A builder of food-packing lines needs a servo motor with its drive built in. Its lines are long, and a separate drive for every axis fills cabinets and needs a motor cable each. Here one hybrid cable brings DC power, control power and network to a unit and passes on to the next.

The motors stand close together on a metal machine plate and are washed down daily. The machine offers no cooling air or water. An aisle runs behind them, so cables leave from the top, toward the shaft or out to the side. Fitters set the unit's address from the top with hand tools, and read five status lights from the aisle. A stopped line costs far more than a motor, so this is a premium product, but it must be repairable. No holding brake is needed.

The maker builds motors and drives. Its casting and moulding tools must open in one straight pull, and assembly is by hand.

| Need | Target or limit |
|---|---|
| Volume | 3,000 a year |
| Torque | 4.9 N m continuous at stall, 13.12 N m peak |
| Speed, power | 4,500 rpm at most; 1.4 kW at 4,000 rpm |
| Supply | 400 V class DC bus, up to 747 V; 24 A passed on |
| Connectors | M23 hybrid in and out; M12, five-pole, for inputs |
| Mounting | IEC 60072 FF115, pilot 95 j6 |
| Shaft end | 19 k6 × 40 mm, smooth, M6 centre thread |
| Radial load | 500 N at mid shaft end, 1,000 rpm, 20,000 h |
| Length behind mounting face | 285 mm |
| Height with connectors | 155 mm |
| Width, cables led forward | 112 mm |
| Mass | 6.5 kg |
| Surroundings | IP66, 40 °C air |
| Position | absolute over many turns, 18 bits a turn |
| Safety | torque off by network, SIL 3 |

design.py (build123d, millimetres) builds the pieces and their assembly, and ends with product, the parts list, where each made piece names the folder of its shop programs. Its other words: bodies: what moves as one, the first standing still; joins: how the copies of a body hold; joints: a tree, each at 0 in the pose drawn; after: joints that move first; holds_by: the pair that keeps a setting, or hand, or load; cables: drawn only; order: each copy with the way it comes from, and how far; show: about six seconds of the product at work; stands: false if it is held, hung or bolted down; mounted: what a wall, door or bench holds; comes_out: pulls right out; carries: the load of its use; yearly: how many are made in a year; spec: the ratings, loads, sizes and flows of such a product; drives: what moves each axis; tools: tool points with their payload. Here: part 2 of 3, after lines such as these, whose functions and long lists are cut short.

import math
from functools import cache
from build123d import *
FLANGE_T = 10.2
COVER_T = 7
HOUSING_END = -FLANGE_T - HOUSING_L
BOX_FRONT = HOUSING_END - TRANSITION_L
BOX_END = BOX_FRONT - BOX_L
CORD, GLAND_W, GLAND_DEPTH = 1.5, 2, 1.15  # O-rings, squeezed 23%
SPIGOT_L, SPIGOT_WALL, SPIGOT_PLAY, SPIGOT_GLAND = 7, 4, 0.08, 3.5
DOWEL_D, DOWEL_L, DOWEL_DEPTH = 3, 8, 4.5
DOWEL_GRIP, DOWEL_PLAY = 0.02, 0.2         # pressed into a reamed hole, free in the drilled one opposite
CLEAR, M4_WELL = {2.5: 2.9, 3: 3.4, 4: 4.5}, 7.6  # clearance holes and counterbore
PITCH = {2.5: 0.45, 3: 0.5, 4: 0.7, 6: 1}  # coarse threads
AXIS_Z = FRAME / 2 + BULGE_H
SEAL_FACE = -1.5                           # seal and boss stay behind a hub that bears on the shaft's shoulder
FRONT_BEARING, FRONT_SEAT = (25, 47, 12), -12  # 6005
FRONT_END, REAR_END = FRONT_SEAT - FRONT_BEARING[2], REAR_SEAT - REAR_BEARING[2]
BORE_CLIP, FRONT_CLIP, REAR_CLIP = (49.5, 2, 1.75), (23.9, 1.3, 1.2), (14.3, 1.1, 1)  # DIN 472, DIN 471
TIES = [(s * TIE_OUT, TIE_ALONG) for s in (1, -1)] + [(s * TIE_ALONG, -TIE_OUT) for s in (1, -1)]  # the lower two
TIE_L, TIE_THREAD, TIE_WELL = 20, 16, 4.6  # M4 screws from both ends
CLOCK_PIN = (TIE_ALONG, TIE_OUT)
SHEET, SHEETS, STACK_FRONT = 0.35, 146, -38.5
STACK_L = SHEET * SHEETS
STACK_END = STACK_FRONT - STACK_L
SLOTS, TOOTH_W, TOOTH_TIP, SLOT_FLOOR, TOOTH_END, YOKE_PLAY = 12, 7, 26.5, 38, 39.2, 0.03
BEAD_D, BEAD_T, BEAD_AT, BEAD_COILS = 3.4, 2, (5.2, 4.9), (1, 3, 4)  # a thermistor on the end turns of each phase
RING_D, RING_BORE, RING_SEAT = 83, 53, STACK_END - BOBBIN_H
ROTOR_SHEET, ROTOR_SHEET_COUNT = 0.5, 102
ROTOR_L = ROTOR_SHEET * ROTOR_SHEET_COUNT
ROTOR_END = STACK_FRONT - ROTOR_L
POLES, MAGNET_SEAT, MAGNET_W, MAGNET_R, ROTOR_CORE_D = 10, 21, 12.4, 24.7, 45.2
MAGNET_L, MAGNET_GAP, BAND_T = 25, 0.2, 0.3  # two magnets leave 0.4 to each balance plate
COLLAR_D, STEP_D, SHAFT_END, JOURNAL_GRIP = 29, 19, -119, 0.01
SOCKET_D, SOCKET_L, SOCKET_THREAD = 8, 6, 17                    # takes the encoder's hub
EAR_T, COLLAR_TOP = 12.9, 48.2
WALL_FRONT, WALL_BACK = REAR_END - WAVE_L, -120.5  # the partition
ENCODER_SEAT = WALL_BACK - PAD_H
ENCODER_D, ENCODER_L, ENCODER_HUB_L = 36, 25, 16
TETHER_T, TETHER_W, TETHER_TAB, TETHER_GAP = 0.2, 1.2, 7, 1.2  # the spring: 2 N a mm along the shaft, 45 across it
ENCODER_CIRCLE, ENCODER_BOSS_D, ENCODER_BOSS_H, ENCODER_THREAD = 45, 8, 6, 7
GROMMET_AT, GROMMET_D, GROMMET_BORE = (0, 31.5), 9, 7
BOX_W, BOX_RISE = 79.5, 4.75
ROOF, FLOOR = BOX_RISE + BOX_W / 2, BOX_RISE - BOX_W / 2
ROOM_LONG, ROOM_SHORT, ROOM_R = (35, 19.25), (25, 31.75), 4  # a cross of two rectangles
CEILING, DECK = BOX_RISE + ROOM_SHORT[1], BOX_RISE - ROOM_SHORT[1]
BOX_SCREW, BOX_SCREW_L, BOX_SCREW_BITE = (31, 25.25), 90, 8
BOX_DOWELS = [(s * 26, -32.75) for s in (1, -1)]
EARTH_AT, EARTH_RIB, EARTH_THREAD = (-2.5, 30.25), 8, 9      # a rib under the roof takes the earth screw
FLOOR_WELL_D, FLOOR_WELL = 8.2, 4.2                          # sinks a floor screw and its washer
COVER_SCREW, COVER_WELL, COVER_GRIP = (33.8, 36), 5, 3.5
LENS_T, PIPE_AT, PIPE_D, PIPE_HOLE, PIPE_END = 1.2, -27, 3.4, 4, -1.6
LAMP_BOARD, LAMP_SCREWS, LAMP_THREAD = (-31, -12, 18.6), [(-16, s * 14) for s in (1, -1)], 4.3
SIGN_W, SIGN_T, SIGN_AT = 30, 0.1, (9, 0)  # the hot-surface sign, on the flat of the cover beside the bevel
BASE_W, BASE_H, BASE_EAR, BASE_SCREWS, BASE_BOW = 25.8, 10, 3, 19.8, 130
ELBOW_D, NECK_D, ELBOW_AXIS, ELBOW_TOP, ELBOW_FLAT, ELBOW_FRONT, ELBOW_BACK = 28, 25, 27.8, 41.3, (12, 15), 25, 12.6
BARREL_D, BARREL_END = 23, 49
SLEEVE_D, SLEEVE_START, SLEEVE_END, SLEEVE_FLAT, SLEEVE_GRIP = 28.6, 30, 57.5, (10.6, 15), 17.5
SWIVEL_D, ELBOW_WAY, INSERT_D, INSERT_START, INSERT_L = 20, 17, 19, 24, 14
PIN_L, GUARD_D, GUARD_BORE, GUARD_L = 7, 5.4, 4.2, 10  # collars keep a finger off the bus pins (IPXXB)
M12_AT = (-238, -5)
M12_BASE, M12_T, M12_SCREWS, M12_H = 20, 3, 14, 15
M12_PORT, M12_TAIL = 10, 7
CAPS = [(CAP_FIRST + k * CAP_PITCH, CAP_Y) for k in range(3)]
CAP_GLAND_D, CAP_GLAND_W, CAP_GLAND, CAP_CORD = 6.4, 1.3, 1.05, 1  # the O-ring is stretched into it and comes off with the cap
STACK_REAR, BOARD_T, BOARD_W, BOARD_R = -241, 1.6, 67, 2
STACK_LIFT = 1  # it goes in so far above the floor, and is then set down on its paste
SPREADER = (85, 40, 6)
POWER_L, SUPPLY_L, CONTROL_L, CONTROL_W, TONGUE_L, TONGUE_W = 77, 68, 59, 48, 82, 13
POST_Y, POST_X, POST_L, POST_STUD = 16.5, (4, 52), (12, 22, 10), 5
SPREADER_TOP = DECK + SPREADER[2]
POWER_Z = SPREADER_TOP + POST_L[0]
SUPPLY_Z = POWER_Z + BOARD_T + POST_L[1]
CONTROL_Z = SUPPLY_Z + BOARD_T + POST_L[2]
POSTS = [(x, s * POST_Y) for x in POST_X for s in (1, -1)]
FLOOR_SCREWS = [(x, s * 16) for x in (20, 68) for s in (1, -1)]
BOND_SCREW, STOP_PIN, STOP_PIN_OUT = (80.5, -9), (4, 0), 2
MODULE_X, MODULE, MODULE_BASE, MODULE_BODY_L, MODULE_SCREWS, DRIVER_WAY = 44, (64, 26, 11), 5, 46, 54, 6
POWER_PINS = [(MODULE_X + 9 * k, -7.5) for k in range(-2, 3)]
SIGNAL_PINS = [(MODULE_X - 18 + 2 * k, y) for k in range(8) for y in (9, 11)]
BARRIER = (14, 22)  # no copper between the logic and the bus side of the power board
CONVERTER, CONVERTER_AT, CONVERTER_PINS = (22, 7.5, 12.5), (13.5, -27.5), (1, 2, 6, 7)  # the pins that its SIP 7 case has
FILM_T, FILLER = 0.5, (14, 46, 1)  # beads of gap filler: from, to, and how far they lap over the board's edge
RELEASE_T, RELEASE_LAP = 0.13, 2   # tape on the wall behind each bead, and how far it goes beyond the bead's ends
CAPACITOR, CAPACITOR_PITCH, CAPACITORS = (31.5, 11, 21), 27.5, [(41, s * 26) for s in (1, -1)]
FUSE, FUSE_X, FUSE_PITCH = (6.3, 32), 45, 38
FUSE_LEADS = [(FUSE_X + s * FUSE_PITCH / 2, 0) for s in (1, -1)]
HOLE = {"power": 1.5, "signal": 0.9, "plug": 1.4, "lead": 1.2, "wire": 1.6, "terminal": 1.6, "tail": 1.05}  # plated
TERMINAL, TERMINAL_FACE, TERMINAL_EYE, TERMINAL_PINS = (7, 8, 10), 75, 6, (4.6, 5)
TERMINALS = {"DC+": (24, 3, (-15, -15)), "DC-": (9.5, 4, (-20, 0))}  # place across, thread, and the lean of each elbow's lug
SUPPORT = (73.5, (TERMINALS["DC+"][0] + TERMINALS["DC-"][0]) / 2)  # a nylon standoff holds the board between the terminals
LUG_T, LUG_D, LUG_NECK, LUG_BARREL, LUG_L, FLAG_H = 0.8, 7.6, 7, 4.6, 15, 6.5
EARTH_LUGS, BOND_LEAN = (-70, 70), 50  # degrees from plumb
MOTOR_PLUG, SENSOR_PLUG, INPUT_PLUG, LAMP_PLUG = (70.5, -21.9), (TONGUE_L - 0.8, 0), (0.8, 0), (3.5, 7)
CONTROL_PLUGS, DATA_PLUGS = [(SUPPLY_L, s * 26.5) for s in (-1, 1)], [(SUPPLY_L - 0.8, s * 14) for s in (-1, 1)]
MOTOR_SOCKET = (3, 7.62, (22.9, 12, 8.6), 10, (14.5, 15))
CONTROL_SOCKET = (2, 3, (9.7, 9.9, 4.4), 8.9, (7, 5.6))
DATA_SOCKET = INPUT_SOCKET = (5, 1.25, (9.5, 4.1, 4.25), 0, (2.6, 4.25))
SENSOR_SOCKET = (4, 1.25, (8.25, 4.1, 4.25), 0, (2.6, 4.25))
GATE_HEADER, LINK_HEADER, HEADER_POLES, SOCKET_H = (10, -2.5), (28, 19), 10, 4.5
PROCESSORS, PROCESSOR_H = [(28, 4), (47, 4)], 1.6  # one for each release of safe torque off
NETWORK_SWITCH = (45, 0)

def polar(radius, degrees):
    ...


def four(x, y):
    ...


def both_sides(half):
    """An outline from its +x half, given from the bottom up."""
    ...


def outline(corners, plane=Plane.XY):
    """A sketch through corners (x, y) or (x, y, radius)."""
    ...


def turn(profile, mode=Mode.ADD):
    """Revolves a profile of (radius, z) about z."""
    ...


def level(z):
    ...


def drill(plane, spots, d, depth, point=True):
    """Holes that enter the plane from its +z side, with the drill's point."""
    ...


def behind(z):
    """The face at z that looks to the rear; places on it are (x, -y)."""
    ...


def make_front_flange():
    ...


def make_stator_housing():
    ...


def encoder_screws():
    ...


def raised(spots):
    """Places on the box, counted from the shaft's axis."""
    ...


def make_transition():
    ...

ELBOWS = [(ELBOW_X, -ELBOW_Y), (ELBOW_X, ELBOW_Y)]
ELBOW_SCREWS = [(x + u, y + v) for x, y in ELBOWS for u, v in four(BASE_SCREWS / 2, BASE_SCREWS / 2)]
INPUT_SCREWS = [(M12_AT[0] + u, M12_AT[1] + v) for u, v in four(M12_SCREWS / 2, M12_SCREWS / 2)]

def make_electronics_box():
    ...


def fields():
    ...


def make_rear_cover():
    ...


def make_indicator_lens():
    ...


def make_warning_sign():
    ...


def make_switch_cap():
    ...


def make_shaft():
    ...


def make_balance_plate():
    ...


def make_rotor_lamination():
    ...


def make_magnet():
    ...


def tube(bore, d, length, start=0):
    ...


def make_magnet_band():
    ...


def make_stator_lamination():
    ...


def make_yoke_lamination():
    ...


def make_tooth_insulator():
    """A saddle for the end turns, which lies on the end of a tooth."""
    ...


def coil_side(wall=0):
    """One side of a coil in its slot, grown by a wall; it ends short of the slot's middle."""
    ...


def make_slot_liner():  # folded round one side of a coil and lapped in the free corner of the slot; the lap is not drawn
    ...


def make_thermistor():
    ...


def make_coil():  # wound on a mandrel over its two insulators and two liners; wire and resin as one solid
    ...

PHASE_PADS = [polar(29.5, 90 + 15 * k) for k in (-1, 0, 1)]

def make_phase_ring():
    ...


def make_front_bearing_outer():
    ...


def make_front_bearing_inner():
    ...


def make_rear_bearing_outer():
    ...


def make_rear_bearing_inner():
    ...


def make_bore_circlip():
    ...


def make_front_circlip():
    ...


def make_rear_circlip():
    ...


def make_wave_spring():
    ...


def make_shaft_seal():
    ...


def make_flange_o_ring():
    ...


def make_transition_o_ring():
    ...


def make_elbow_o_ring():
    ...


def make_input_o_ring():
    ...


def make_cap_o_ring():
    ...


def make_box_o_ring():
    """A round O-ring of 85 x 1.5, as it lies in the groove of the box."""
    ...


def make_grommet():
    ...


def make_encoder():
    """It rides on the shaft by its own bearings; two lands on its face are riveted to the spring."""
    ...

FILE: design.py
def make_encoder_spring():
    """The stator coupling: a flat frame, screwed down at its sides, that keeps the encoder from turning and gives every other way."""
    with BuildPart() as spring:
        with BuildSketch():
            RectangleRounded(ENCODER_CIRCLE + TETHER_W, ENCODER_CIRCLE + TETHER_W, 3 + TETHER_W)
            RectangleRounded(ENCODER_CIRCLE - TETHER_W, ENCODER_CIRCLE - TETHER_W, 3, mode=Mode.SUBTRACT)
            with PolarLocations(ENCODER_D / 2 - 5, 2, 90):
                Rectangle((ENCODER_CIRCLE - ENCODER_D) / 2 + 5, TETHER_TAB, align=(Align.MIN, Align.CENTER))
            with Locations(*encoder_screws()):
                Circle(TETHER_TAB / 2)
                Circle(CLEAR[3] / 2, mode=Mode.SUBTRACT)
        extrude(amount=-TETHER_T)
    return spring.part


def make_encoder_hub():
    bore, pilot = CLEAR[4] / 2, SOCKET_D / 2 - 0.01
    with BuildPart() as hub:
        turn([(bore, SOCKET_L - 0.5), (pilot - 0.3, SOCKET_L - 0.5), (pilot, SOCKET_L - 0.8), (pilot, 0), (5.95, 0), (5.95, -ENCODER_HUB_L), (bore, -ENCODER_HUB_L)])
    return hub.part


# ---------------------------------------------------------------- connectors (bought)

def make_elbow_base():
    with BuildPart() as base:
        with BuildSketch() as foot:
            Rectangle(2 * BASE_W, 2 * BASE_W)
            for k in range(4):  # its sides are slightly bowed
                with Locations(polar(BASE_BOW - BASE_W / 2, 90 * k)):
                    Circle(BASE_BOW, mode=Mode.INTERSECT)
            fillet([corner for corner in foot.vertices() if abs(corner.X * corner.Y) > BASE_W], 2.5)
        extrude(amount=BASE_H)
        chamfer(base.edges().group_by(Axis.Z)[-1], 0.5)
        with BuildSketch(level(BASE_EAR)):
            with PolarLocations(BASE_SCREWS / math.sqrt(2) + 3, 4, 45):
                SlotCenterToCenter(6, 6.2)
            with Locations(*four(BASE_SCREWS / 2 + 2, BASE_SCREWS / 2 + 2)):
                RectangleRounded(10.2, 10.2, 3.2)
        extrude(amount=BASE_H, mode=Mode.SUBTRACT)
        with GridLocations(BASE_SCREWS, BASE_SCREWS, 2, 2):
            Hole(3.2 / 2)
        r = SWIVEL_D / 2 - 1
        turn([(0, 0), (ELBOW_WAY / 2, 0), (ELBOW_WAY / 2, 3), (r + 0.55, 3), (r + 0.55, 5), (r + 0.05, 5), (r + 0.05, BASE_H), (0, BASE_H)], Mode.SUBTRACT)
        turn([(9.75, 0), (11.75, 0), (11.75, GLAND_DEPTH), (9.75, GLAND_DEPTH)], Mode.SUBTRACT)
    return base.part


def crowned(d, flat, height, plane):
    """A round section that rises to a flat back."""
    with BuildSketch(plane) as sketch:
        Circle(d / 2)
        rise = math.degrees(math.atan2(height, flat / 2) - math.acos(d / 2 / math.hypot(flat / 2, height)))
        add(outline(both_sides([(1, 0), polar(d / 2, rise), (flat / 2, height)])))
        with Locations((0, height)):
            Rectangle(d, d, align=(Align.CENTER, Align.MIN), mode=Mode.SUBTRACT)
    return sketch.sketch


BARREL = Plane((0, 0, ELBOW_AXIS), x_dir=(0, 1, 0), z_dir=(1, 0, 0))


def elbow(barrel):
    """The swivelling angle housing, with a barrel of (radius, distance) steps."""
    r, swivel = ELBOW_D / 2, SWIVEL_D / 2 - 1
    with BuildPart() as nose:
        turn([(0, ELBOW_FRONT), *barrel, (0, barrel[-1][1])])
    with BuildPart() as housing:
        loft([crowned(ELBOW_D, flat, ELBOW_TOP - ELBOW_AXIS, BARREL.offset(x)) for flat, x in zip(ELBOW_FLAT, (-r, ELBOW_FRONT))], ruled=True)
        extrude(outline([(-r, 12), (-8, 12), (4, 21), (4, ELBOW_AXIS), (-r, ELBOW_AXIS)], Plane.XZ), r, both=True)
        with BuildSketch():
            Circle(r - 0.1)
            Rectangle(2 * ELBOW_FRONT, 2 * r - 0.2, align=(Align.MIN, Align.CENTER))
            with Locations((-ELBOW_BACK, 0)):
                Rectangle(r, 2 * r, align=(Align.MAX, Align.CENTER), mode=Mode.SUBTRACT)
        extrude(amount=ELBOW_TOP, mode=Mode.INTERSECT)
        turn([(0, 3.05), (swivel + 0.5, 3.05), (swivel + 0.5, 4.95), (swivel, 4.95), (swivel, BASE_H), (NECK_D / 2, BASE_H), (NECK_D / 2, ELBOW_AXIS), (0, ELBOW_AXIS)])
        add(BARREL.location * nose.part)
        for s in (1, -1):
            with Locations((-BASE_SCREWS / 2 - 0.6, s * (BASE_SCREWS / 2 + 0.6), BASE_H + 2)):  # a flute for the screwdriver
                Cylinder(2.8, 25, align=(Align.CENTER, Align.CENTER, Align.MIN), mode=Mode.SUBTRACT)
            with Locations((11.5, s * r, ELBOW_AXIS - 1)):  # a flat for the type mark
                Box(5, 1.6, 8, mode=Mode.SUBTRACT)
        with Locations((-10, 0, ELBOW_TOP)):  # the screw of the lid
            Cylinder(2.8, 1.6, mode=Mode.SUBTRACT)
        with BuildSketch(level(ELBOW_TOP)):
            with Locations((-10, 0)):
                RegularPolygon(1.4, 6)
        extrude(amount=-2.4, mode=Mode.SUBTRACT)
        drill(behind(0), [(0, 0)], ELBOW_WAY - 0.6, ELBOW_AXIS + 6, point=False)
        drill(BARREL.offset(SLEEVE_END), [(0, 0)], INSERT_D, SLEEVE_END + 4, point=False)
    return housing.part


def make_input_elbow():
    r = BARREL_D / 2
    with BuildPart() as housing:
        add(elbow([(12.3, ELBOW_FRONT), (12.3, 28), (13, 28), (13, 30.5, 0.8), (11, 30.5), (11, 34), (r, 34), (r, 44), (r - 0.5, 44),
                   (r - 0.5, BARREL_END - 0.4), (r - 0.9, BARREL_END)]))
        with BuildSketch(BARREL.offset(35.5)):  # flats of the quarter-turn lock
            for start, width in ((0, 8), (67, 4.6), (113, 4.6)):
                with PolarLocations(r - 0.9, 2, start):
                    Rectangle(2, width, align=(Align.MIN, Align.CENTER))
        extrude(amount=9, mode=Mode.SUBTRACT)
    return housing.part


def make_output_elbow():
    return elbow([(12.3, ELBOW_FRONT), (12.3, SLEEVE_START), (10.5, SLEEVE_START), (10.5, BARREL_END)])


def make_coupling_sleeve():
    length = SLEEVE_END - SLEEVE_START
    with BuildPart() as sleeve:
        extrude(crowned(SLEEVE_D, *SLEEVE_FLAT, Plane.XY), length, dir=(0, 0, 1))
        turn([(0, 0), (SLEEVE_D / 2 - 2, 0), (SLEEVE_D / 2 + 2, 3.2), (SLEEVE_D / 2 + 2, length), (0, length)], Mode.INTERSECT)
        with BuildSketch(level(length - SLEEVE_GRIP)):  # grip flutes
            for start in (-40, 140):
                with PolarLocations(SLEEVE_D / 2 - 0.7, 4, start, 80, endpoint=True):
                    Rectangle(2, 4.8, align=(Align.MIN, Align.CENTER))
        extrude(amount=length, mode=Mode.SUBTRACT)
        turn([(0, 0), (10.5, 0), (10.5, 8), (BARREL_D / 2, 8), (BARREL_D / 2, length), (0, length)], Mode.SUBTRACT)  # M23 x 1
    return sleeve.part


# Contacts of the pin insert, (across, up) and diameter; the socket insert is its mirror image. The data element is shielded.
CONTACTS = {"DC+": ((4.2, 0), 2), "DC-": ((-4.2, 0), 2), "earth": ((0, -5.5), 2), "58 V": ((-5.8, 4.2), 1), "0 V": ((-3, 6.2), 1), "data": ((2.4, 5), 4)}


def hybrid_insert(pins):
    with BuildPart() as insert:
        Cylinder(INSERT_D / 2, INSERT_L + (0 if pins else GUARD_L), align=(Align.CENTER, Align.CENTER, Align.MIN))
        mode = Mode.ADD if pins else Mode.SUBTRACT
        for name, ((across, up), d) in CONTACTS.items():
            with Locations((across if pins else -across, up, INSERT_L)):
                if name.startswith("DC"):
                    Cylinder(GUARD_D / 2, GUARD_L, align=(Align.CENTER, Align.CENTER, Align.MIN), mode=mode)
                    Cylinder(GUARD_BORE / 2, GUARD_L, align=(Align.CENTER, Align.CENTER, Align.MIN), mode=Mode.SUBTRACT if pins else Mode.ADD)
                Cylinder(d / 2, PIN_L + (name == "earth") if pins else GUARD_L, align=(Align.CENTER, Align.CENTER, Align.MIN), mode=mode)
    return insert.part


def make_pin_insert():
    return hybrid_insert(True)


def make_socket_insert():
    return hybrid_insert(False)


def make_input_socket():
    with BuildPart() as socket:
        Box(M12_BASE, M12_BASE, M12_T, align=(Align.CENTER, Align.CENTER, Align.MIN))
        chamfer(socket.edges().filter_by(Axis.Z), 1.3)
        with GridLocations(M12_SCREWS, M12_SCREWS, 2, 2):
            Hole(2.7 / 2)
        turn([(0, -M12_TAIL), (M12_PORT / 2 - 0.1, -M12_TAIL), (M12_PORT / 2 - 0.1, M12_T), (5.4, M12_T), (5.4, M12_T + 1), (6, M12_T + 1.5),
              (6, M12_H - 2.4), (5.3, M12_H - 1.7), (5.3, M12_H - 0.3), (5, M12_H), (4.15, M12_H), (4.15, M12_H - 9), (0, M12_H - 9)])
        turn([(5.75, 0), (7.75, 0), (7.75, GLAND_DEPTH), (5.75, GLAND_DEPTH)], Mode.SUBTRACT)
        with BuildSketch(level(M12_H - 9)):
            Circle(0.5)
            with PolarLocations(2.5, 4):
                Circle(0.5)
            with PolarLocations(4.1, 1, 45):  # the A code's key
                Circle(0.7)
        extrude(amount=6.5)
    return socket.part


# ---------------------------------------------------------------- electronics

def plate(length, width, radius):
    return [(0, -width / 2, radius), (length, -width / 2, radius), (length, width / 2, radius), (0, width / 2, radius)]


def module_screws():
    return [(MODULE_X + s * MODULE_SCREWS / 2, 0) for s in (1, -1)]


def make_heat_spreader():
    with BuildPart() as spreader:
        Box(*SPREADER, align=(Align.MIN, Align.CENTER, Align.MIN))
        with Locations(*POSTS, SUPPORT, *module_screws()):
            Hole(3 / 2)
        with Locations(*FLOOR_SCREWS, BOND_SCREW):
            Hole(4 / 2)
        with Locations(STOP_PIN):
            Hole((DOWEL_D - DOWEL_GRIP) / 2)
    return spreader.part


def liner_corners():
    """A strip beside the module, notched for its front standoff."""
    inner, notch, outer = MODULE[1] / 2 + 0.3, POST_Y + 3.5, ROOM_SHORT[0] - 1
    corners = [(BARRIER[0], inner), (POST_X[1] - 4, inner), (POST_X[1] - 4, notch), (POST_X[1] + 4, notch), (POST_X[1] + 4, inner),
               (SUPPORT[0] - 4, inner), (SUPPORT[0] - 4, outer), (BARRIER[0], outer)]
    return [(x, y, 1) for x, y in corners]


def make_insulating_liner():
    with BuildPart() as liner:
        extrude(outline(liner_corners()), FILM_T, dir=(0, 0, 1))
    return liner.part


def make_gap_filler():
    """A bead from the edge of the supply board to the tape on the wall."""
    start, end, lap = FILLER
    edge, wall = BOARD_W / 2, ROOM_LONG[0] - RELEASE_T
    with BuildPart() as bead:
        section = [(edge, 0), (edge, BOARD_T), (edge - lap, BOARD_T), (edge - lap, BOARD_T + lap, 0.5), (wall, BOARD_T + 2 * lap), (wall, 0)]
        extrude(outline(section, Plane.YZ), (end - start) / 2, both=True)
    return bead.part


def make_release_tape():
    """It sticks to the wall, and the filler does not stick to it; it is high enough for the stack's lift."""
    start, end, lap = FILLER
    wall, low, high = ROOM_LONG[0], -STACK_LIFT, BOARD_T + 2 * lap + STACK_LIFT
    with BuildPart() as tape:
        section = [(wall - RELEASE_T, low), (wall, low), (wall, high), (wall - RELEASE_T, high)]
        extrude(outline(section, Plane.YZ), (end - start) / 2 + RELEASE_LAP, both=True)
    return tape.part


def make_power_module():
    length, width, height = MODULE
    with BuildPart() as module:
        with BuildSketch():
            RectangleRounded(length, width, 2)
            with GridLocations(MODULE_SCREWS, 0, 2, 1):
                Circle(CLEAR[3] / 2, mode=Mode.SUBTRACT)
        extrude(amount=MODULE_BASE)
        with BuildSketch(level(MODULE_BASE)):
            RectangleRounded(MODULE_BODY_L, width, 2)
        extrude(amount=height - MODULE_BASE)
        with BuildSketch(level(height)):
            for pins, d in ((POWER_PINS, 1.3), (SIGNAL_PINS, 0.7)):
                with Locations(*[(x - MODULE_X, y) for x, y in pins]):
                    Circle(d / 2)
        extrude(amount=POST_L[0] - height + BOARD_T + 1)
    return module.part


def poles(at, count, pitch):
    """The pins of a plug that stands across the boards."""
    return [(at[0], at[1] + (k - (count - 1) / 2) * pitch) for k in range(count)]


def board(corners, screws, screw=3, holes=()):
    with BuildPart() as laminate:
        extrude(outline(corners), BOARD_T, dir=(0, 0, 1))
        with Locations(*screws):
            Hole((screw + 0.2) / 2)
        for spots, d in holes:
            with Locations(*spots):
                Hole(d / 2)
    return laminate.part


def capacitor_leads():
    return [(x + s * CAPACITOR_PITCH / 2, y) for x, y in CAPACITORS for s in (1, -1)]


def socket_pins(mouth, socket):
    count, pitch, _, back, _ = socket
    return poles((mouth[0] - back, mouth[1]), count, pitch)


def terminal_pins(y):
    return [(TERMINAL_FACE - TERMINAL[0] / 2 + u, y + v) for u, v in four(TERMINAL_PINS[0] / 2, TERMINAL_PINS[1] / 2)]


def converter_pins():
    return [(CONVERTER_AT[0] + 2.54 * (k - 4), CONVERTER_AT[1]) for k in CONVERTER_PINS]


def make_power_board():
    return board(plate(POWER_L, BOARD_W, BOARD_R), [*POSTS, SUPPORT], holes=[
        (POWER_PINS, HOLE["power"]), (SIGNAL_PINS + converter_pins(), HOLE["signal"]), (socket_pins(MOTOR_PLUG, MOTOR_SOCKET), HOLE["plug"]),
        ([pin for y, *_ in TERMINALS.values() for pin in terminal_pins(y)], HOLE["terminal"]), (capacitor_leads() + FUSE_LEADS, HOLE["lead"]),
        (module_screws(), DRIVER_WAY)])


def header_slot():
    """The gate header passes through the supply board."""
    return [(GATE_HEADER[0] + x, GATE_HEADER[1] + y, 1) for x, y in four(2.8, HEADER_POLES + 0.8)]


def make_supply_board():
    with BuildPart() as laminate:
        add(board(plate(SUPPLY_L, BOARD_W, BOARD_R), POSTS, holes=[([pin for at in CONTROL_PLUGS for pin in socket_pins(at, CONTROL_SOCKET)], HOLE["lead"])]))
        extrude(outline(header_slot()), BOARD_T, dir=(0, 0, 1), mode=Mode.SUBTRACT)
    return laminate.part


def control_corners():
    """A tongue runs between the leads of the two elbows and brings the motor's sensor socket to the open end."""
    corners = plate(CONTROL_L, CONTROL_W, BOARD_R)
    tongue = [(CONTROL_L, TONGUE_W / 2, BOARD_R), (TONGUE_L, TONGUE_W / 2, 1)]
    return corners[:2] + [(x, -y, r) for x, y, r in tongue] + tongue[::-1] + corners[2:]


def make_control_board():
    return board(control_corners(), POSTS)


def lamp_corners():
    near, far, half = LAMP_BOARD
    return [(near, -half, 1), (far, -half, 1), (far, half, 1), (near, half, 1)]


def make_indicator_board():
    return board(lamp_corners(), LAMP_SCREWS, 2.5)


def make_bus_capacitor():
    with BuildPart() as capacitor:
        Box(*CAPACITOR, align=(Align.CENTER, Align.CENTER, Align.MIN))
        fillet(capacitor.edges().filter_by(Axis.Z), 1)
        with BuildSketch():
            with GridLocations(CAPACITOR_PITCH, 0, 2, 1):
                Circle(0.5)
        extrude(amount=-BOARD_T - 1)
    return capacitor.part


def make_fuse():
    d, length = FUSE
    height = d / 2 + 0.5
    with BuildPart() as fuse:
        with Locations((0, 0, height)):
            Cylinder(d / 2, length, rotation=(90, 0, 0))
            Cylinder(0.45, FUSE_PITCH, rotation=(90, 0, 0))
        with BuildSketch(level(height + 0.5)):
            with GridLocations(0, FUSE_PITCH, 1, 2):
                Circle(0.5)
        extrude(amount=-height - BOARD_T - 1.5)
    return fuse.part


def make_processor():
    with BuildPart() as chip:
        Box(16, 16, 0.3, align=(Align.CENTER, Align.CENTER, Align.MIN))
        chamfer(chip.edges().filter_by(Axis.Z), 1.8)
        Box(14, 14, PROCESSOR_H, align=(Align.CENTER, Align.CENTER, Align.MIN))
    return chip.part


def make_network_switch():
    with BuildPart() as chip:
        Box(9, 9, 0.9, align=(Align.CENTER, Align.CENTER, Align.MIN))
    return chip.part


def make_address_switch():
    with BuildPart() as switch:
        Box(7.3, 7.1, 2.5, align=(Align.CENTER, Align.CENTER, Align.MIN))
        Cylinder(2, 3, align=(Align.CENTER, Align.CENTER, Align.MIN))
        with Locations((0, 0, 3)):
            Box(0.7, 2.8, 2, mode=Mode.SUBTRACT)
    return switch.part


def make_converter():
    with BuildPart() as converter:
        Box(*CONVERTER, align=(Align.CENTER, Align.CENTER, Align.MIN))
        with BuildSketch():
            with Locations(*[(x - CONVERTER_AT[0], 0) for x, _ in converter_pins()]):
                Circle(0.3)
        extrude(amount=-BOARD_T - 1)
    return converter.part


def terminal(thread_d):
    """A soldered block with its thread toward +x."""
    with BuildPart() as block:
        Box(*TERMINAL, align=(Align.MAX, Align.CENTER, Align.MIN))
        with BuildSketch():
            with Locations(*[(x - TERMINAL_FACE, y) for x, y in terminal_pins(0)]):
                Circle(0.7)
        extrude(amount=-BOARD_T - 1)
        drill(Plane.YZ, [(0, TERMINAL_EYE)], thread_d, TERMINAL[0], point=False)
    return block.part


def make_plus_terminal():
    return terminal(TERMINALS["DC+"][1])


def make_minus_terminal():
    return terminal(TERMINALS["DC-"][1])


def plug_nose(socket, play):
    """What goes into the header; one corner is cut off as its key."""
    width, depth, height = socket[2]
    half, low, high = width / 2 - 0.8 + play, 0.6 - play, height - 0.6 + play
    extrude(outline([(-half, low), (half, low), (half, high - 1), (half - 1, high), (-half, high)], Plane.YZ), 0.7 * depth + play, dir=(-1, 0, 0),
            mode=Mode.SUBTRACT if play else Mode.ADD)


def header(socket):
    """It lies on its board, the mouth at x = 0 and open toward +x."""
    width, depth, height = socket[2]
    with BuildPart() as shroud:
        Box(depth, width, height, align=(Align.MAX, Align.CENTER, Align.MIN))
        plug_nose(socket, 0.05)
        if socket[3]:
            with BuildSketch():
                with Locations(*socket_pins((0, 0), socket)):
                    Circle(0.5)
            extrude(amount=-BOARD_T - 1)
    return shroud.part


def plug(socket):  # without its latch
    length, height = socket[4]
    with BuildPart() as housing:
        with Locations((0, 0, 0.3)):
            Box(length, socket[2][0] - 0.8, height - 0.3, align=(Align.MIN, Align.CENTER, Align.MIN))
        plug_nose(socket, 0)
    return housing.part


def side_plug(count):
    """A keyed header of 1.25 pitch with its plug in it; the wires leave toward +x."""
    width = (count - 1) * 1.25 + 4.4
    with BuildPart() as pair:
        Box(5, width, 4.2, align=(Align.CENTER, Align.CENTER, Align.MIN))
        with Locations((1, 0, 0.6)):
            Box(5, width - 1, 3, align=(Align.CENTER, Align.CENTER, Align.MIN))
    return pair.part


def make_motor_header():
    return header(MOTOR_SOCKET)


def make_motor_plug():
    return plug(MOTOR_SOCKET)


def make_control_power_header():
    return header(CONTROL_SOCKET)


def make_control_power_plug():
    return plug(CONTROL_SOCKET)


def make_data_header():
    return header(DATA_SOCKET)


def make_data_plug():
    return plug(DATA_SOCKET)


def make_input_header():
    return header(INPUT_SOCKET)


def make_input_plug():
    return plug(INPUT_SOCKET)


def make_sensor_header():
    return header(SENSOR_SOCKET)


def make_sensor_plug():
    return plug(SENSOR_SOCKET)


def make_lamp_plug():
    return side_plug(6)


def stacking_header(gap):
    with BuildPart() as header:
        Box(2 * HEADER_POLES, 4, gap - SOCKET_H, align=(Align.CENTER, Align.CENTER, Align.MIN))
        with BuildSketch(level(gap - SOCKET_H)):
            with GridLocations(2, 2, HEADER_POLES, 2):
                Rectangle(0.5, 0.5)
        extrude(amount=3)
    return header.part


def make_gate_header():
    return stacking_header(CONTROL_Z - POWER_Z - BOARD_T)


def make_link_header():
    return stacking_header(POST_L[2])


def make_stacking_socket():
    with BuildPart() as socket:
        Box(2 * HEADER_POLES, 4, SOCKET_H, align=(Align.CENTER, Align.CENTER, Align.MIN))
        with BuildSketch():
            with GridLocations(2, 2, HEADER_POLES, 2):
                Rectangle(0.54, 0.54)
        extrude(amount=3.5, mode=Mode.SUBTRACT)
    return socket.part


def lug_eye(thread_d, length):
    with BuildSketch() as eye:
        Circle(LUG_D / 2)
        Rectangle(length, 4, align=(Align.MIN, Align.CENTER))
        Circle((thread_d + 0.3) / 2, mode=Mode.SUBTRACT)
    return eye.sketch


def make_earth_lug():
    with BuildPart() as lug:
        extrude(lug_eye(4, LUG_NECK), LUG_T)
        with Locations((LUG_NECK, 0, 0)):  # the crimped barrel
            Cylinder(LUG_BARREL / 2, FLAG_H, align=(Align.CENTER, Align.CENTER, Align.MIN))
    return lug.part


LUG_AXIS = LUG_BARREL / 2 + 0.1  # of the barrel, above the face that bears


def ring_lug(thread_d):
    with BuildPart() as lug:
        extrude(lug_eye(thread_d, LUG_NECK + 2), LUG_T)
        with BuildSketch(Plane.YZ.offset(LUG_NECK)):  # the crimped barrel, in its sleeve
            with Locations((0, LUG_AXIS)):
                Circle(LUG_BARREL / 2)
        extrude(amount=LUG_L - LUG_NECK)
    return lug.part


def make_plus_lug():
    return ring_lug(TERMINALS["DC+"][1])


def make_ring_lug():
    return ring_lug(4)


# ---------------------------------------------------------------- screws, pins and standoffs (bought)

def screw(d, length, head, key, socket):
    with BuildPart() as fastener:
        turn([(0, -length), (0.38 * d, -length), (d / 2, 0.12 * d - length), (d / 2, 0), *head, (0, head[-1][1])])
        with BuildSketch(level(head[-1][1])):
            RegularPolygon(key / 2, 6, major_radius=False)
        extrude(amount=-socket, mode=Mode.SUBTRACT)
    return fastener.part


@cache
def cap_screw(d, length):
    """ISO 4762"""
    head, key = {2.5: (4.5, 2), 3: (5.5, 2.5), 4: (7, 3)}[d]
    return screw(d, length, [(head / 2, 0), (head / 2, 0.9 * d), (0.45 * head, d)], key, 0.55 * d)


@cache
def button_screw(d, length):
    """ISO 7380"""
    head, height, key = {2.5: (4.7, 1.4, 1.5), 3: (5.7, 1.65, 2), 4: (7.6, 2.2, 2.5)}[d]
    return screw(d, length, [(head / 2, 0), (head / 2, 0.15 * height), (0.42 * head, 0.6 * height, d), (0.22 * head, height)], key, 0.65 * height)


def make_frame_screw():
    return cap_screw(4, TIE_L)


def make_box_screw():
    return cap_screw(4, BOX_SCREW_L)


def make_cover_screw():
    return cap_screw(2.5, 10)


def make_hub_screw():
    return cap_screw(4, 30)


def make_encoder_screw():
    return cap_screw(3, 6)


def make_board_screw():
    return cap_screw(3, 6)


def make_nylon_screw():
    return cap_screw(3, 6)


def make_module_screw():
    return cap_screw(3, 10)


def make_earth_screw():
    return cap_screw(4, 10)


def make_bond_screw():
    return cap_screw(4, 6)


def make_plus_screw():
    return cap_screw(3, 8)


def make_minus_screw():
    return cap_screw(4, 8)


def make_elbow_screw():
    return button_screw(3, 8)


def make_input_screw():
    return button_screw(2.5, 8)


def make_lamp_screw():
    return button_screw(2.5, 5)


def make_floor_screw():
    return button_screw(4, 10)


WASHER_T, LOCK_T = 1, 0.5


def make_sealing_washer():
    with BuildPart() as washer:
        tube(4.1, 7, WASHER_T)
    return washer.part


def lock_washer(bore, d):  # pressed flat and without its teeth
    with BuildPart() as washer:
        tube(bore, d, LOCK_T)
    return washer.part


def make_lock_washer():
    return lock_washer(4.3, 8)


def make_small_lock_washer():
    return lock_washer(3.2, 6)


def make_dowel():
    with BuildPart() as dowel:
        Cylinder(DOWEL_D / 2, DOWEL_L, align=(Align.CENTER, Align.CENTER, Align.MIN))
        chamfer(dowel.edges().filter_by(GeomType.CIRCLE), 0.3)
    return dowel.part


@cache
def standoff(length):
    with BuildPart() as post:
        with BuildSketch():
            RegularPolygon(5.5 / 2, 6, major_radius=False)
        extrude(amount=length)
        turn([(0, 0), (1.5, 0), (1.5, 0.3 - POST_STUD), (1.2, -POST_STUD), (0, -POST_STUD)])
        drill(level(length), [(0, 0)], 3, POST_STUD + 1, point=False)
    return post.part


def make_base_standoff():
    return standoff(POST_L[0])


def make_nylon_standoff():
    return standoff(POST_L[0])


def make_long_standoff():
    return standoff(POST_L[1])


def make_short_standoff():
    return standoff(POST_L[2])


# ---------------------------------------------------------------- assembly

def on_axis(x, spot=(0, 0), turned=0):
    """Lays a piece's z along the shaft, at station x."""
    return Location((x, spot[0], AXIS_Z + spot[1])) * Plane.YZ.location * Rot(0, 0, turned)


def on_roof(spot, z=0):
    return Location((*spot, AXIS_Z + ROOF + z))


def on_stack(z, spot=(0, 0), turned=0):
    return Location((STACK_REAR + spot[0], spot[1], AXIS_Z + z), (0, 0, turned))


def on_cover(z, spot=(0, 0), turned=0):
    return on_axis(BOX_END + z, (spot[0], spot[1] + BOX_RISE), turned)


def on_lugs(face, spot, tier, degrees=0):
    """On a screw that lies along the shaft, so many lugs above its face."""
    return on_axis(face + tier * LUG_T, spot, degrees)


OVER = Rot(180, 0, 0)
TEETH = [360 / SLOTS * k for k in range(SLOTS)]
POWER_TOP, SUPPLY_TOP, CONTROL_TOP = POWER_Z + BOARD_T, SUPPLY_Z + BOARD_T, CONTROL_Z + BOARD_T
SQUEEZED = GLAND_DEPTH / 2
LAMP_SOCKET = (-16, 0)
EARTH_SEAT = (BOX_FRONT, *raised([EARTH_AT]))
POLE_SEATS = {pole: (STACK_REAR + TERMINAL_FACE, (y, POWER_TOP + TERMINAL_EYE)) for pole, (y, *_) in TERMINALS.items()}


def bus_lugs(pole):
    """Back to back: the input elbow's, then the output elbow's."""
    return [on_lugs(*POLE_SEATS[pole], 1, 90 - degrees) * way for degrees, way in zip(TERMINALS[pole][2], (OVER, Rot()))]


def earth_lugs():
    return [on_lugs(*EARTH_SEAT, tier, degrees - 90) * OVER for tier, degrees in enumerate(EARTH_LUGS, 1)]


def bond_lugs():
    """On the spreader, then on the box."""
    return [on_stack(SPREADER_TOP, BOND_SCREW, 90), on_lugs(*EARTH_SEAT, 2, BOND_LEAN - 90)]


def beads():
    return [on_axis(STACK_END - BEAD_AT[1], turned=TEETH[k]) * Pos(coil_side()[1][0], BEAD_AT[0]) * Rot(0, 90, 0) for k in BEAD_COILS]


if __name__ == "__main__":
    stator_lamination, rotor_lamination, insulator, coil, magnet = make_stator_lamination(), make_rotor_lamination(), make_tooth_insulator(), make_coil(), make_magnet()
    balance_plate, lens, cap, dowel, box_o_ring = make_balance_plate(), make_indicator_lens(), make_switch_cap(), make_dowel(), make_box_o_ring()
    base, lamp_plug, yoke_lamination, slot_liner, ring_lug_m4 = make_elbow_base(), make_lamp_plug(), make_yoke_lamination(), make_slot_liner(), make_ring_lug()
    assembly = Compound(children=[
        on_axis(0) * make_front_flange(),  # Front flange-1
        on_axis(-FLANGE_T) * make_stator_housing(),  # Stator housing-1
        on_axis(HOUSING_END) * make_transition(),  # Transition-1
        on_axis(BOX_FRONT, (0, BOX_RISE)) * make_electronics_box(),  # Electronics box-1
        on_cover(0) * make_rear_cover(),  # Rear cover-1
        on_cover(-COVER_T, SIGN_AT) * make_warning_sign(),  # Warning sign-1
        *[on_cover(0, (PIPE_AT, y)) * lens for y in fields()],  # Indicator lens
        *[on_roof(at) * cap for at in CAPS],  # Switch cap
        *[on_roof(at, -CAP_GLAND) * make_cap_o_ring() for at in CAPS],  # Cap O-ring

        on_axis(0) * make_shaft(),  # Shaft-1
        on_axis(STACK_FRONT) * balance_plate,  # Balance plate-1
        on_axis(ROTOR_END) * OVER * balance_plate,  # Balance plate-2
        *[on_axis(STACK_FRONT - ROTOR_SHEET * (k + 1)) * rotor_lamination for k in range(ROTOR_SHEET_COUNT)],  # Rotor lamination
        *[on_axis(STACK_FRONT - ROTOR_L / 2 + x, turned=360 / POLES * k) * magnet for x in (MAGNET_GAP / 2, -MAGNET_GAP / 2 - MAGNET_L) for k in range(POLES)],  # Magnet
        on_axis(ROTOR_END) * make_magnet_band(),  # Magnet band-1

        *[on_axis(STACK_FRONT - SHEET * (k + 1)) * stator_lamination for k in range(SHEETS)],  # Stator lamination
        *[on_axis(STACK_FRONT - SHEET * (k + 1)) * yoke_lamination for k in range(SHEETS)],  # Yoke lamination
        *[on_axis(x, turned=a) * way * insulator for x, way in ((STACK_FRONT, Rot()), (STACK_END, OVER)) for a in TEETH],  # Tooth insulator

        *[on_axis(STACK_FRONT - STACK_L / 2, turned=a) * coil for a in TEETH],  # Coil
        *[on_axis(STACK_FRONT - STACK_L / 2, turned=a) * way * slot_liner for way in (Rot(), OVER) for a in TEETH],  # Slot liner
        *[place * make_thermistor() for place in beads()],  # Thermistor
        on_axis(RING_SEAT - BOARD_T) * make_phase_ring(),  # Phase ring-1

        on_axis(FRONT_END) * make_front_bearing_outer(),  # Front bearing outer-1
        on_axis(FRONT_END) * make_front_bearing_inner(),  # Front bearing inner-1
        on_axis(REAR_END) * make_rear_bearing_outer(),  # Rear bearing outer-1
        on_axis(REAR_END) * make_rear_bearing_inner(),  # Rear bearing inner-1
        on_axis(FRONT_END - BORE_CLIP[2]) * make_bore_circlip(),  # Bore circlip-1
        on_axis(FRONT_SEAT) * make_front_circlip(),  # Front circlip-1
        on_axis(REAR_END - REAR_CLIP[2]) * make_rear_circlip(),  # Rear circlip-1
        on_axis(WALL_FRONT) * make_wave_spring(),  # Wave spring-1
        on_axis(SEAL_FACE) * make_shaft_seal(),  # Shaft seal-1
        on_axis(-FLANGE_T - SPIGOT_GLAND) * make_flange_o_ring(),  # Flange O-ring-1
        on_axis(HOUSING_END + SPIGOT_GLAND) * make_transition_o_ring(),  # Transition O-ring-1
        *[on_axis(x, (0, BOX_RISE)) * box_o_ring for x in (BOX_FRONT - SQUEEZED, BOX_END + SQUEEZED)],  # Box O-ring
        on_axis(WALL_BACK, GROMMET_AT) * make_grommet(),  # Grommet-1
        *[on_axis(x - DOWEL_L / 2, at) * dowel for x, at in [(-FLANGE_T, CLOCK_PIN), (HOUSING_END, CLOCK_PIN), *[(x, at) for x in (BOX_FRONT, BOX_END) for at in raised(BOX_DOWELS)]]],  # Dowel
        on_stack(DECK - STOP_PIN_OUT, STOP_PIN) * dowel,  # Dowel-7
        *[on_axis(x, at) * way * make_frame_screw() for x, way in ((-TIE_WELL, Rot()), (HOUSING_END - EAR_T, OVER)) for at in TIES],  # Frame screw
        *[on_axis(BOX_FRONT + BOX_SCREW_BITE - BOX_SCREW_L, at) * OVER * make_box_screw() for at in raised(four(*BOX_SCREW))],  # Box screw
        *[on_cover(-COVER_GRIP, at) * OVER * make_cover_screw() for at in four(*COVER_SCREW)],  # Cover screw

        on_axis(ENCODER_SEAT) * make_encoder(),  # Encoder-1
        on_axis(ENCODER_SEAT) * make_encoder_spring(),  # Encoder spring-1
        on_axis(SHAFT_END) * make_encoder_hub(),  # Encoder hub-1
        on_axis(SHAFT_END - ENCODER_HUB_L) * OVER * make_hub_screw(),  # Hub screw-1
        *[on_axis(ENCODER_SEAT - TETHER_T, at) * OVER * make_encoder_screw() for at in encoder_screws()],  # Encoder screw

        *[on_roof(at) * base for at in ELBOWS],  # Elbow base
        on_roof(ELBOWS[0]) * make_input_elbow(),  # Input elbow-1
        on_roof(ELBOWS[1]) * make_output_elbow(),  # Output elbow-1
        on_roof(ELBOWS[1]) * BARREL.offset(SLEEVE_START).location * make_coupling_sleeve(),  # Coupling sleeve-1
        on_roof(ELBOWS[0]) * BARREL.offset(INSERT_START).location * make_pin_insert(),  # Pin insert-1
        on_roof(ELBOWS[1]) * BARREL.offset(INSERT_START).location * make_socket_insert(),  # Socket insert-1
        *[on_roof(at, SQUEEZED) * make_elbow_o_ring() for at in ELBOWS],  # Elbow O-ring
        *[on_roof(at, BASE_EAR) * make_elbow_screw() for at in ELBOW_SCREWS],  # Elbow screw
        on_roof(M12_AT) * make_input_socket(),  # Input socket-1
        on_roof(M12_AT, SQUEEZED) * make_input_o_ring(),  # Input O-ring-1
        *[on_roof(at, M12_T) * make_input_screw() for at in INPUT_SCREWS],  # Input screw

        on_stack(DECK) * make_heat_spreader(),  # Heat spreader-1
        *[on_stack(FLOOR + FLOOR_WELL - WASHER_T, at) * make_sealing_washer() for at in FLOOR_SCREWS],  # Sealing washer
        *[on_stack(FLOOR + FLOOR_WELL - WASHER_T, at) * OVER * make_floor_screw() for at in FLOOR_SCREWS],  # Floor screw
        *[place * make_insulating_liner() for place in (on_stack(SPREADER_TOP), on_stack(SPREADER_TOP + FILM_T) * OVER)],  # Insulating liner
        on_stack(SPREADER_TOP, (MODULE_X, 0)) * make_power_module(),  # Power module-1
        *[on_stack(SPREADER_TOP + MODULE_BASE, at) * make_module_screw() for at in module_screws()],  # Module screw
        *[on_stack(SPREADER_TOP, at) * make_base_standoff() for at in POSTS],  # Base standoff
        on_stack(SPREADER_TOP, SUPPORT, 30) * make_nylon_standoff(),  # Nylon standoff-1
        on_stack(POWER_TOP, SUPPORT) * make_nylon_screw(),  # Nylon screw-1
        *[on_stack(POWER_TOP, at) * make_long_standoff() for at in POSTS],  # Long standoff
        *[on_stack(SUPPLY_TOP, at) * make_short_standoff() for at in POSTS],  # Short standoff
        *[on_stack(CONTROL_TOP, at) * make_board_screw() for at in POSTS],  # Board screw

        on_stack(POWER_Z) * make_power_board(),  # Power board-1
        *[on_stack(POWER_TOP, at) * make_bus_capacitor() for at in CAPACITORS],  # Bus capacitor
        on_stack(POWER_TOP, (FUSE_X, 0), 90) * make_fuse(),  # Fuse-1
        on_stack(POWER_TOP, CONVERTER_AT) * make_converter(),  # Converter-1
        on_stack(POWER_TOP, MOTOR_PLUG) * make_motor_header(),  # Motor header-1
        on_stack(POWER_TOP, MOTOR_PLUG) * make_motor_plug(),  # Motor plug-1
        on_stack(POWER_TOP, GATE_HEADER, 90) * make_gate_header(),  # Gate header-1
        on_stack(POWER_TOP, (TERMINAL_FACE, TERMINALS["DC+"][0])) * make_plus_terminal(),  # Plus terminal-1
        on_stack(POWER_TOP, (TERMINAL_FACE, TERMINALS["DC-"][0])) * make_minus_terminal(),  # Minus terminal-1

        *[place * make_plus_lug() for place in bus_lugs("DC+")],  # Plus lug
        *[place * ring_lug_m4 for place in bus_lugs("DC-") + bond_lugs()],  # Ring lug
        *[place * make_earth_lug() for place in earth_lugs()],  # Earth lug
        on_lugs(*POLE_SEATS["DC+"], 2) * make_small_lock_washer(),  # Small lock washer-1
        *[place * make_lock_washer() for place in (on_lugs(*POLE_SEATS["DC-"], 2), on_stack(SPREADER_TOP + LUG_T, BOND_SCREW), on_lugs(*EARTH_SEAT, 3))],  # Lock washer
        on_lugs(*POLE_SEATS["DC+"], 2) * Pos(0, 0, LOCK_T) * make_plus_screw(),  # Plus screw-1
        on_lugs(*POLE_SEATS["DC-"], 2) * Pos(0, 0, LOCK_T) * make_minus_screw(),  # Minus screw-1
        on_stack(SPREADER_TOP + LUG_T + LOCK_T, BOND_SCREW) * make_bond_screw(),  # Bond screw-1
        on_lugs(*EARTH_SEAT, 3) * Pos(0, 0, LOCK_T) * make_earth_screw(),  # Earth screw-1

        on_stack(SUPPLY_Z) * make_supply_board(),  # Supply board-1
        *[on_stack(SUPPLY_TOP, at) * make_control_power_header() for at in CONTROL_PLUGS],  # Control power header
        *[on_stack(SUPPLY_TOP, at) * make_control_power_plug() for at in CONTROL_PLUGS],  # Control power plug
        *[on_stack(SUPPLY_TOP, at) * make_data_header() for at in DATA_PLUGS],  # Data header
        *[on_stack(SUPPLY_TOP, at) * make_data_plug() for at in DATA_PLUGS],  # Data plug
        on_stack(SUPPLY_TOP, INPUT_PLUG, 180) * make_input_header(),  # Input header-1
        on_stack(SUPPLY_TOP, INPUT_PLUG, 180) * make_input_plug(),  # Input plug-1
        on_stack(SUPPLY_TOP, LINK_HEADER) * make_link_header(),  # Link header-1
        on_stack(SUPPLY_TOP, NETWORK_SWITCH) * make_network_switch(),  # Network switch-1
        *[on_stack(SUPPLY_Z, (sum(FILLER[:2]) / 2, 0), turned) * make_gap_filler() for turned in (0, 180)],  # Gap filler
        *[on_stack(SUPPLY_Z, (sum(FILLER[:2]) / 2, 0), turned) * make_release_tape() for turned in (0, 180)],  # Release tape

        on_stack(CONTROL_Z) * make_control_board(),  # Control board-1
        *[on_stack(CONTROL_Z - SOCKET_H, at, turned) * make_stacking_socket() for at, turned in ((GATE_HEADER, 90), (LINK_HEADER, 0))],  # Stacking socket
        *[on_stack(CONTROL_TOP, at) * make_processor() for at in PROCESSORS],  # Processor
        *[on_stack(CONTROL_TOP, (x - STACK_REAR, y)) * make_address_switch() for x, y in CAPS],  # Address switch
        on_stack(CONTROL_Z, SENSOR_PLUG) * OVER * make_sensor_header(),  # Sensor header-1
        on_stack(CONTROL_Z, SENSOR_PLUG) * OVER * make_sensor_plug(),  # Sensor plug-1
        on_stack(CONTROL_TOP, LAMP_PLUG, 180) * lamp_plug,  # Lamp plug-1
        on_cover(BOARD_T, LAMP_SOCKET) * lamp_plug,  # Lamp plug-2
        on_cover(0) * make_indicator_board(),  # Indicator board-1
        *[on_cover(BOARD_T, at) * make_lamp_screw() for at in LAMP_SCREWS],  # Lamp screw
    ])


# ---------------------------------------------------------------- wiring
# DC bus: 276 to 747 V from the cabinet's supply; 24 A through the chain, from lug to lug on the two terminals. DC+ is red and goes to the
#   plus terminal, DC- is black. A 16 A fuse taps DC+ for the two capacitors and the power module (1200 V, 25 A).
#   Three resistors bring the capacitors under 60 V in 4.5 s.
# Motor: 4.2 A rms, 15 A peak, from the power module by the motor plug and three 1 mm2 leads to the phase ring.
#   The ring joins four coils in series for each phase, and the three phases in star.
# Control power: 58 V, 4 A through the chain and 0.2 A here, by the control power plugs. The supply board makes 12 V (0.6 A) for the
#   power board and the encoder, and 3.3 V (0.6 A) for the logic; both reach the other boards by the link and gate headers.
# Separation: the module's control pins stand on DC-. Only the converter and six twin optocouplers, all reinforced, cross the 8 mm
#   of bare laminate between them and the logic. The thermistors have reinforced sleeves, and the phase ring carries nothing but phases.
# Earth: a 2.5 mm2 wire from each elbow to the earth screw, which has no other job, on the bare front face of the box; a third wire
#   from there to the heat spreader. The joint faces of box, castings and stator housing are bare too, and screwed together inside the seals.
# Shields: each quad's shield goes by its plug to a standoff, and so to earth; two Y capacitors lead the bridge's noise to the same standoffs.
# Heat: from the power module by paste, the spreader and paste again to the floor of the box; from the supply board by two beads of
#   gap filler and the release tape to its walls; from the stator by its housing to the flange.
# Network: a shielded quad from each elbow to a data plug, its transformer and the switch on the supply board.
# Stop: safe torque off comes over the network, to two processors. Each keeps a monoflop of its own set by pulses, and reads both releases
#   back; one release gates the three high switches and one the three low. A line that sticks, floats or loses power stops the motor in 5 ms.
# No brake, no fan.
# Encoder: 12 V and data to the line driver on the control board. Winding: three PTC thermistors in series, one on each phase, to the
#   processor. Both pairs end in the one sensor plug.
# Digital inputs: 24 V, from the M12 socket by the input plug to the optocouplers on the supply board.
# Indicators: 3.3 V, 5 mA each, from the processor by a flat cable between the two lamp plugs.

AHEAD, BACK, UP, DOWN, ACROSS = (1, 0, 0), (-1, 0, 0), (0, 0, 1), (0, 0, -1), (0, 1, 0)
SWIVELS = ["input elbow", "output elbow"]


def via(x, y, z, way, body="frame"):
    return [body, [round(x, 2), round(y, 2), round(AXIS_Z + z, 2)], list(way)]


def radial(degrees):
    return (0, *[round(v, 4) for v in polar(1, degrees)])


def cable(d, colour, *through):
    return {"d": d, "finish": colour + " plastic", "through": list(through)}


def at_place(place, point, way):
    """A point and a direction of a placed piece."""
    spot, ahead = (place * Pos(point)).position, (place * Pos(Vector(point) + Vector(way))).position
    return via(spot.X, spot.Y, spot.Z - AXIS_Z, [round(v, 4) for v in ahead - spot])


def at_lug(place, way=-1):
    return at_place(place, (LUG_L, 0, LUG_AXIS), (way, 0, 0))


def at_plug(place, socket, pole=None):
    """Where a wire enters a plug: at one of its poles, or in the middle."""
    count, pitch, (_, _, height), _, (length, _) = socket
    return at_place(place, (length, 0 if pole is None else poles((0, 0), count, pitch)[pole][1], height / 2), BACK)


# Each lead of the input elbow: its diameter, its colour and its place in the roof; the output's are mirrored, but for the DC pair
LEADS = {"DC+": (2.8, "red", (1, 2)), "DC-": (2.8, "black", (1.2, -2)), "earth": (2.8, "green", (-1.8, 6.2)),
         "58 V": (1.5, "white", (4.6, -4.6)), "0 V": (1.5, "blue", (3, -5.9)), "data": (2.8, "grey", (5.3, 2))}
CROSSING = CONTROL_Z - 3.2  # the input elbow's DC+ passes under the tongue at this height


def lead_ends(side):
    """The way of each lead from the roof to its lug or plug."""
    inward, power, data = -math.copysign(1, ELBOWS[side][1]), on_stack(SUPPLY_TOP, CONTROL_PLUGS[side]), on_stack(SUPPLY_TOP, DATA_PLUGS[side])
    plus, minus = [at_lug(bus_lugs(pole)[side]) for pole in ("DC+", "DC-")]
    x, bow = plus[1][0], BOX_FRONT - 5
    return {"DC+": [plus] if side else [via(x, -4.5, CROSSING, ACROSS), via(x, 11, CROSSING, ACROSS), plus],
            "DC-": [minus] if side else [via(x, -11, CROSSING - 2, radial(-25)), minus],
            "earth": [at_place(earth_lugs()[side], (LUG_NECK, 0, FLAG_H), DOWN)],
            "58 V": [via(bow, -inward * 23, CONTROL_Z - 1, DOWN), at_plug(power, CONTROL_SOCKET, 1)],
            "0 V": [via(bow, -inward * 21.3, CONTROL_Z - 1, DOWN), at_plug(power, CONTROL_SOCKET, 0)],
            "data": [via(bow - 2, DATA_PLUGS[side][1], CONTROL_Z + 1, DOWN), at_plug(data, DATA_SOCKET)]}


def hybrid_leads(side):
    """From the contacts round the bend of one elbow and down through the roof."""
    (x, y), body, ends, mirrored = ELBOWS[side], SWIVELS[side], lead_ends(side), -1 if side else 1
    for name, ((across, up), _) in CONTACTS.items():
        d, colour, (u, v) = LEADS[name]
        height, bend, inner = ROOF + ELBOW_AXIS + up, 9.5, y + mirrored * across
        v *= 1 if name.startswith("DC") else mirrored
        yield cable(d, colour, via(x + INSERT_START, inner, height, BACK, body), via(x + bend - 0.8 * up, inner, height, BACK, body),
                    via(x - 0.8 * up, inner, height - bend, DOWN, body), via(x + u, y + v, ROOF - 4, DOWN), *ends[name])


def through_grommet(offset):
    y, z = GROMMET_AT[0] + offset[0], GROMMET_AT[1] + offset[1]
    return [via(WALL_FRONT + 1.5, y, z, BACK), via(WALL_BACK - 2, y, z, BACK)]


def orbit(x, radius, degrees, way):
    """Round the axis; way 1 leads from +y over the top."""
    return via(x, *polar(radius, degrees), radial(degrees + 90 * way))


LOOP_X = (-130.5, -143)  # the two strands of a service loop


def service_loop(radius, first, far, last):
    """Down one side of the encoder and up again: it lets the box come 45 mm away, to reach the plugs at its mouth."""
    way = math.copysign(1, far - first)
    return [*[orbit(LOOP_X[0], radius, a, way) for a in (first, (first + far) / 2, far)], via(sum(LOOP_X) / 2, *polar(radius, far + 15 * way), BACK),
            *[orbit(LOOP_X[1], radius, a, -way) for a in (far, last)]]


def thermistor_leads(plug):
    """The beads are in series. Each end comes inward between two coils, and through the bore of the phase ring."""
    places, slots, x = beads(), [TEETH[k] + 180 / SLOTS for k in BEAD_COILS], RING_SEAT + 1
    tips = [(place * Pos(0, 0, BEAD_T)).position for place in places]
    for first, second in zip(tips, tips[1:]):
        radius = math.hypot(first.Y, first.Z - AXIS_Z)
        start, end = [math.degrees(math.atan2(tip.Z - AXIS_Z, tip.Y)) for tip in (first, second)]
        yield cable(1, "white", *[orbit(first.X, radius, a, 1) for a in (start, (start + end) / 2, end)])
    for k, offset_, radius, pole in ((0, (2.3, 0.9), 26.4, 2), (-1, (1, 2.2), 27.8, 3)):
        yield cable(1, "white", at_place(places[k], (0, 0, BEAD_T), ACROSS), via(x, *polar(SLOT_FLOOR - 1, slots[k]), radial(slots[k] + 180)),
                    via(x, *polar(RING_BORE / 2 + 1.5, slots[k]), radial(slots[k] + 180)), via(x - 4, *polar(RING_BORE / 2 - 1.5, slots[k]), BACK),
                    *through_grommet(offset_), *service_loop(radius, 62, -10, 60), at_plug(plug, SENSOR_SOCKET, pole))


def inner_leads():
    motor, sensor = on_stack(POWER_TOP, MOTOR_PLUG), on_stack(CONTROL_Z, SENSOR_PLUG) * OVER
    phases = [("brown", (1.2, -1.6), 22.5), ("black", (-1.6, -1.4), 24.7), ("blue", (-1.6, 1.4), 26.9)]
    for pole, (colour, offset_, radius), pad in zip((2, 1, 0), phases, PHASE_PADS):
        yield cable(1.9, colour, via(RING_SEAT - BOARD_T, *pad, BACK), *through_grommet(offset_), *service_loop(radius, 118, 222, 212), at_plug(motor, MOTOR_SOCKET, pole))
    yield from thermistor_leads(sensor)
    for pole, (colour, radius) in enumerate((("grey", 23.5), ("orange", 24.7))):  # the encoder's twisted pair, drawn side by side
        start = -60 - 4 * pole
        yield cable(1, colour, via(LOOP_X[0], *polar(ENCODER_D / 2, start), radial(start)), via(sum(LOOP_X) / 2, *polar(radius, start), BACK),
                    *[orbit(LOOP_X[1], radius, a, 1) for a in (-40, 10, 60)], at_plug(sensor, SENSOR_SOCKET, pole))
    spreader, box = bond_lugs()
    yield cable(2.8, "green", at_lug(box, 1), via(BOX_FRONT + 4, 20, 0, DOWN), at_lug(spreader))
    for pole, pin in enumerate([polar(2.5, 90), polar(2.5, 0), (0, 0), polar(2.5, 180), polar(2.5, 270)]):
        end = at_plug(on_stack(SUPPLY_TOP, INPUT_PLUG, 180), INPUT_SOCKET, pole)
        y = end[1][1]
        yield cable(0.9, "grey", via(M12_AT[0] + pin[0], M12_AT[1] + pin[1], ROOF - M12_TAIL, DOWN), via(STACK_REAR - 2, y + M12_AT[1] * 0.8, CEILING - 5, BACK),
                    via(BOX_END + 1, y, CONTROL_Z - 2, DOWN), end)
    x, level_z = BOX_END + BOARD_T + 2.1, CONTROL_TOP + 2.1
    for k, (_, aside) in enumerate(poles((0, 0), 6, 1.25)):
        y, z = LAMP_PLUG[1] - aside, BOX_RISE + aside
        yield cable(0.9, "grey" if k else "red", via(x, LAMP_SOCKET[0] + 3.5, z, ACROSS), via(x - 0.5, LAMP_PLUG[1] - 10, z, ACROSS), via(x - 0.5, y, BOX_RISE + 10, UP),
                    via(x - 0.5, y, level_z - 4.3, UP), via(STACK_REAR, y, level_z, AHEAD))


# ---------------------------------------------------------------- product

def copies(name, count, first=1):
    return [f"{name}-{k}" for k in range(first, first + count)]


def made(name, material, finish, **more):
    return {name: {"folder": name.lower().replace(" ", "_"), "material": material, "finish": finish, **more}}


def bought(name, what, finish=None, material=None, **more):
    return {name: {"bought": what, **({"finish": finish} if finish else {}), **({"material": material} if material else {}), **more}}


def connector(name, what, finish, **more):
    """A header and its plug."""
    return {**bought(name + " header", what, finish, "PA6 V0", **more), **bought(name + " plug", what, finish, "PA6 V0", **more)}


def thread(male, d, start, end):
    return {"male": male, "d": d, "pitch": PITCH[d], "from": [0, 0, start], "to": [0, 0, end]}


def hexagon_standoff(length, finish, material):
    return {"bought": f"hexagon standoff M3 x {length}, male-female, {material}", "finish": finish, "material": material,
            "threads": [thread(True, 3, 0, -POST_STUD), thread(False, 3, length, length - POST_STUD - 1)]}
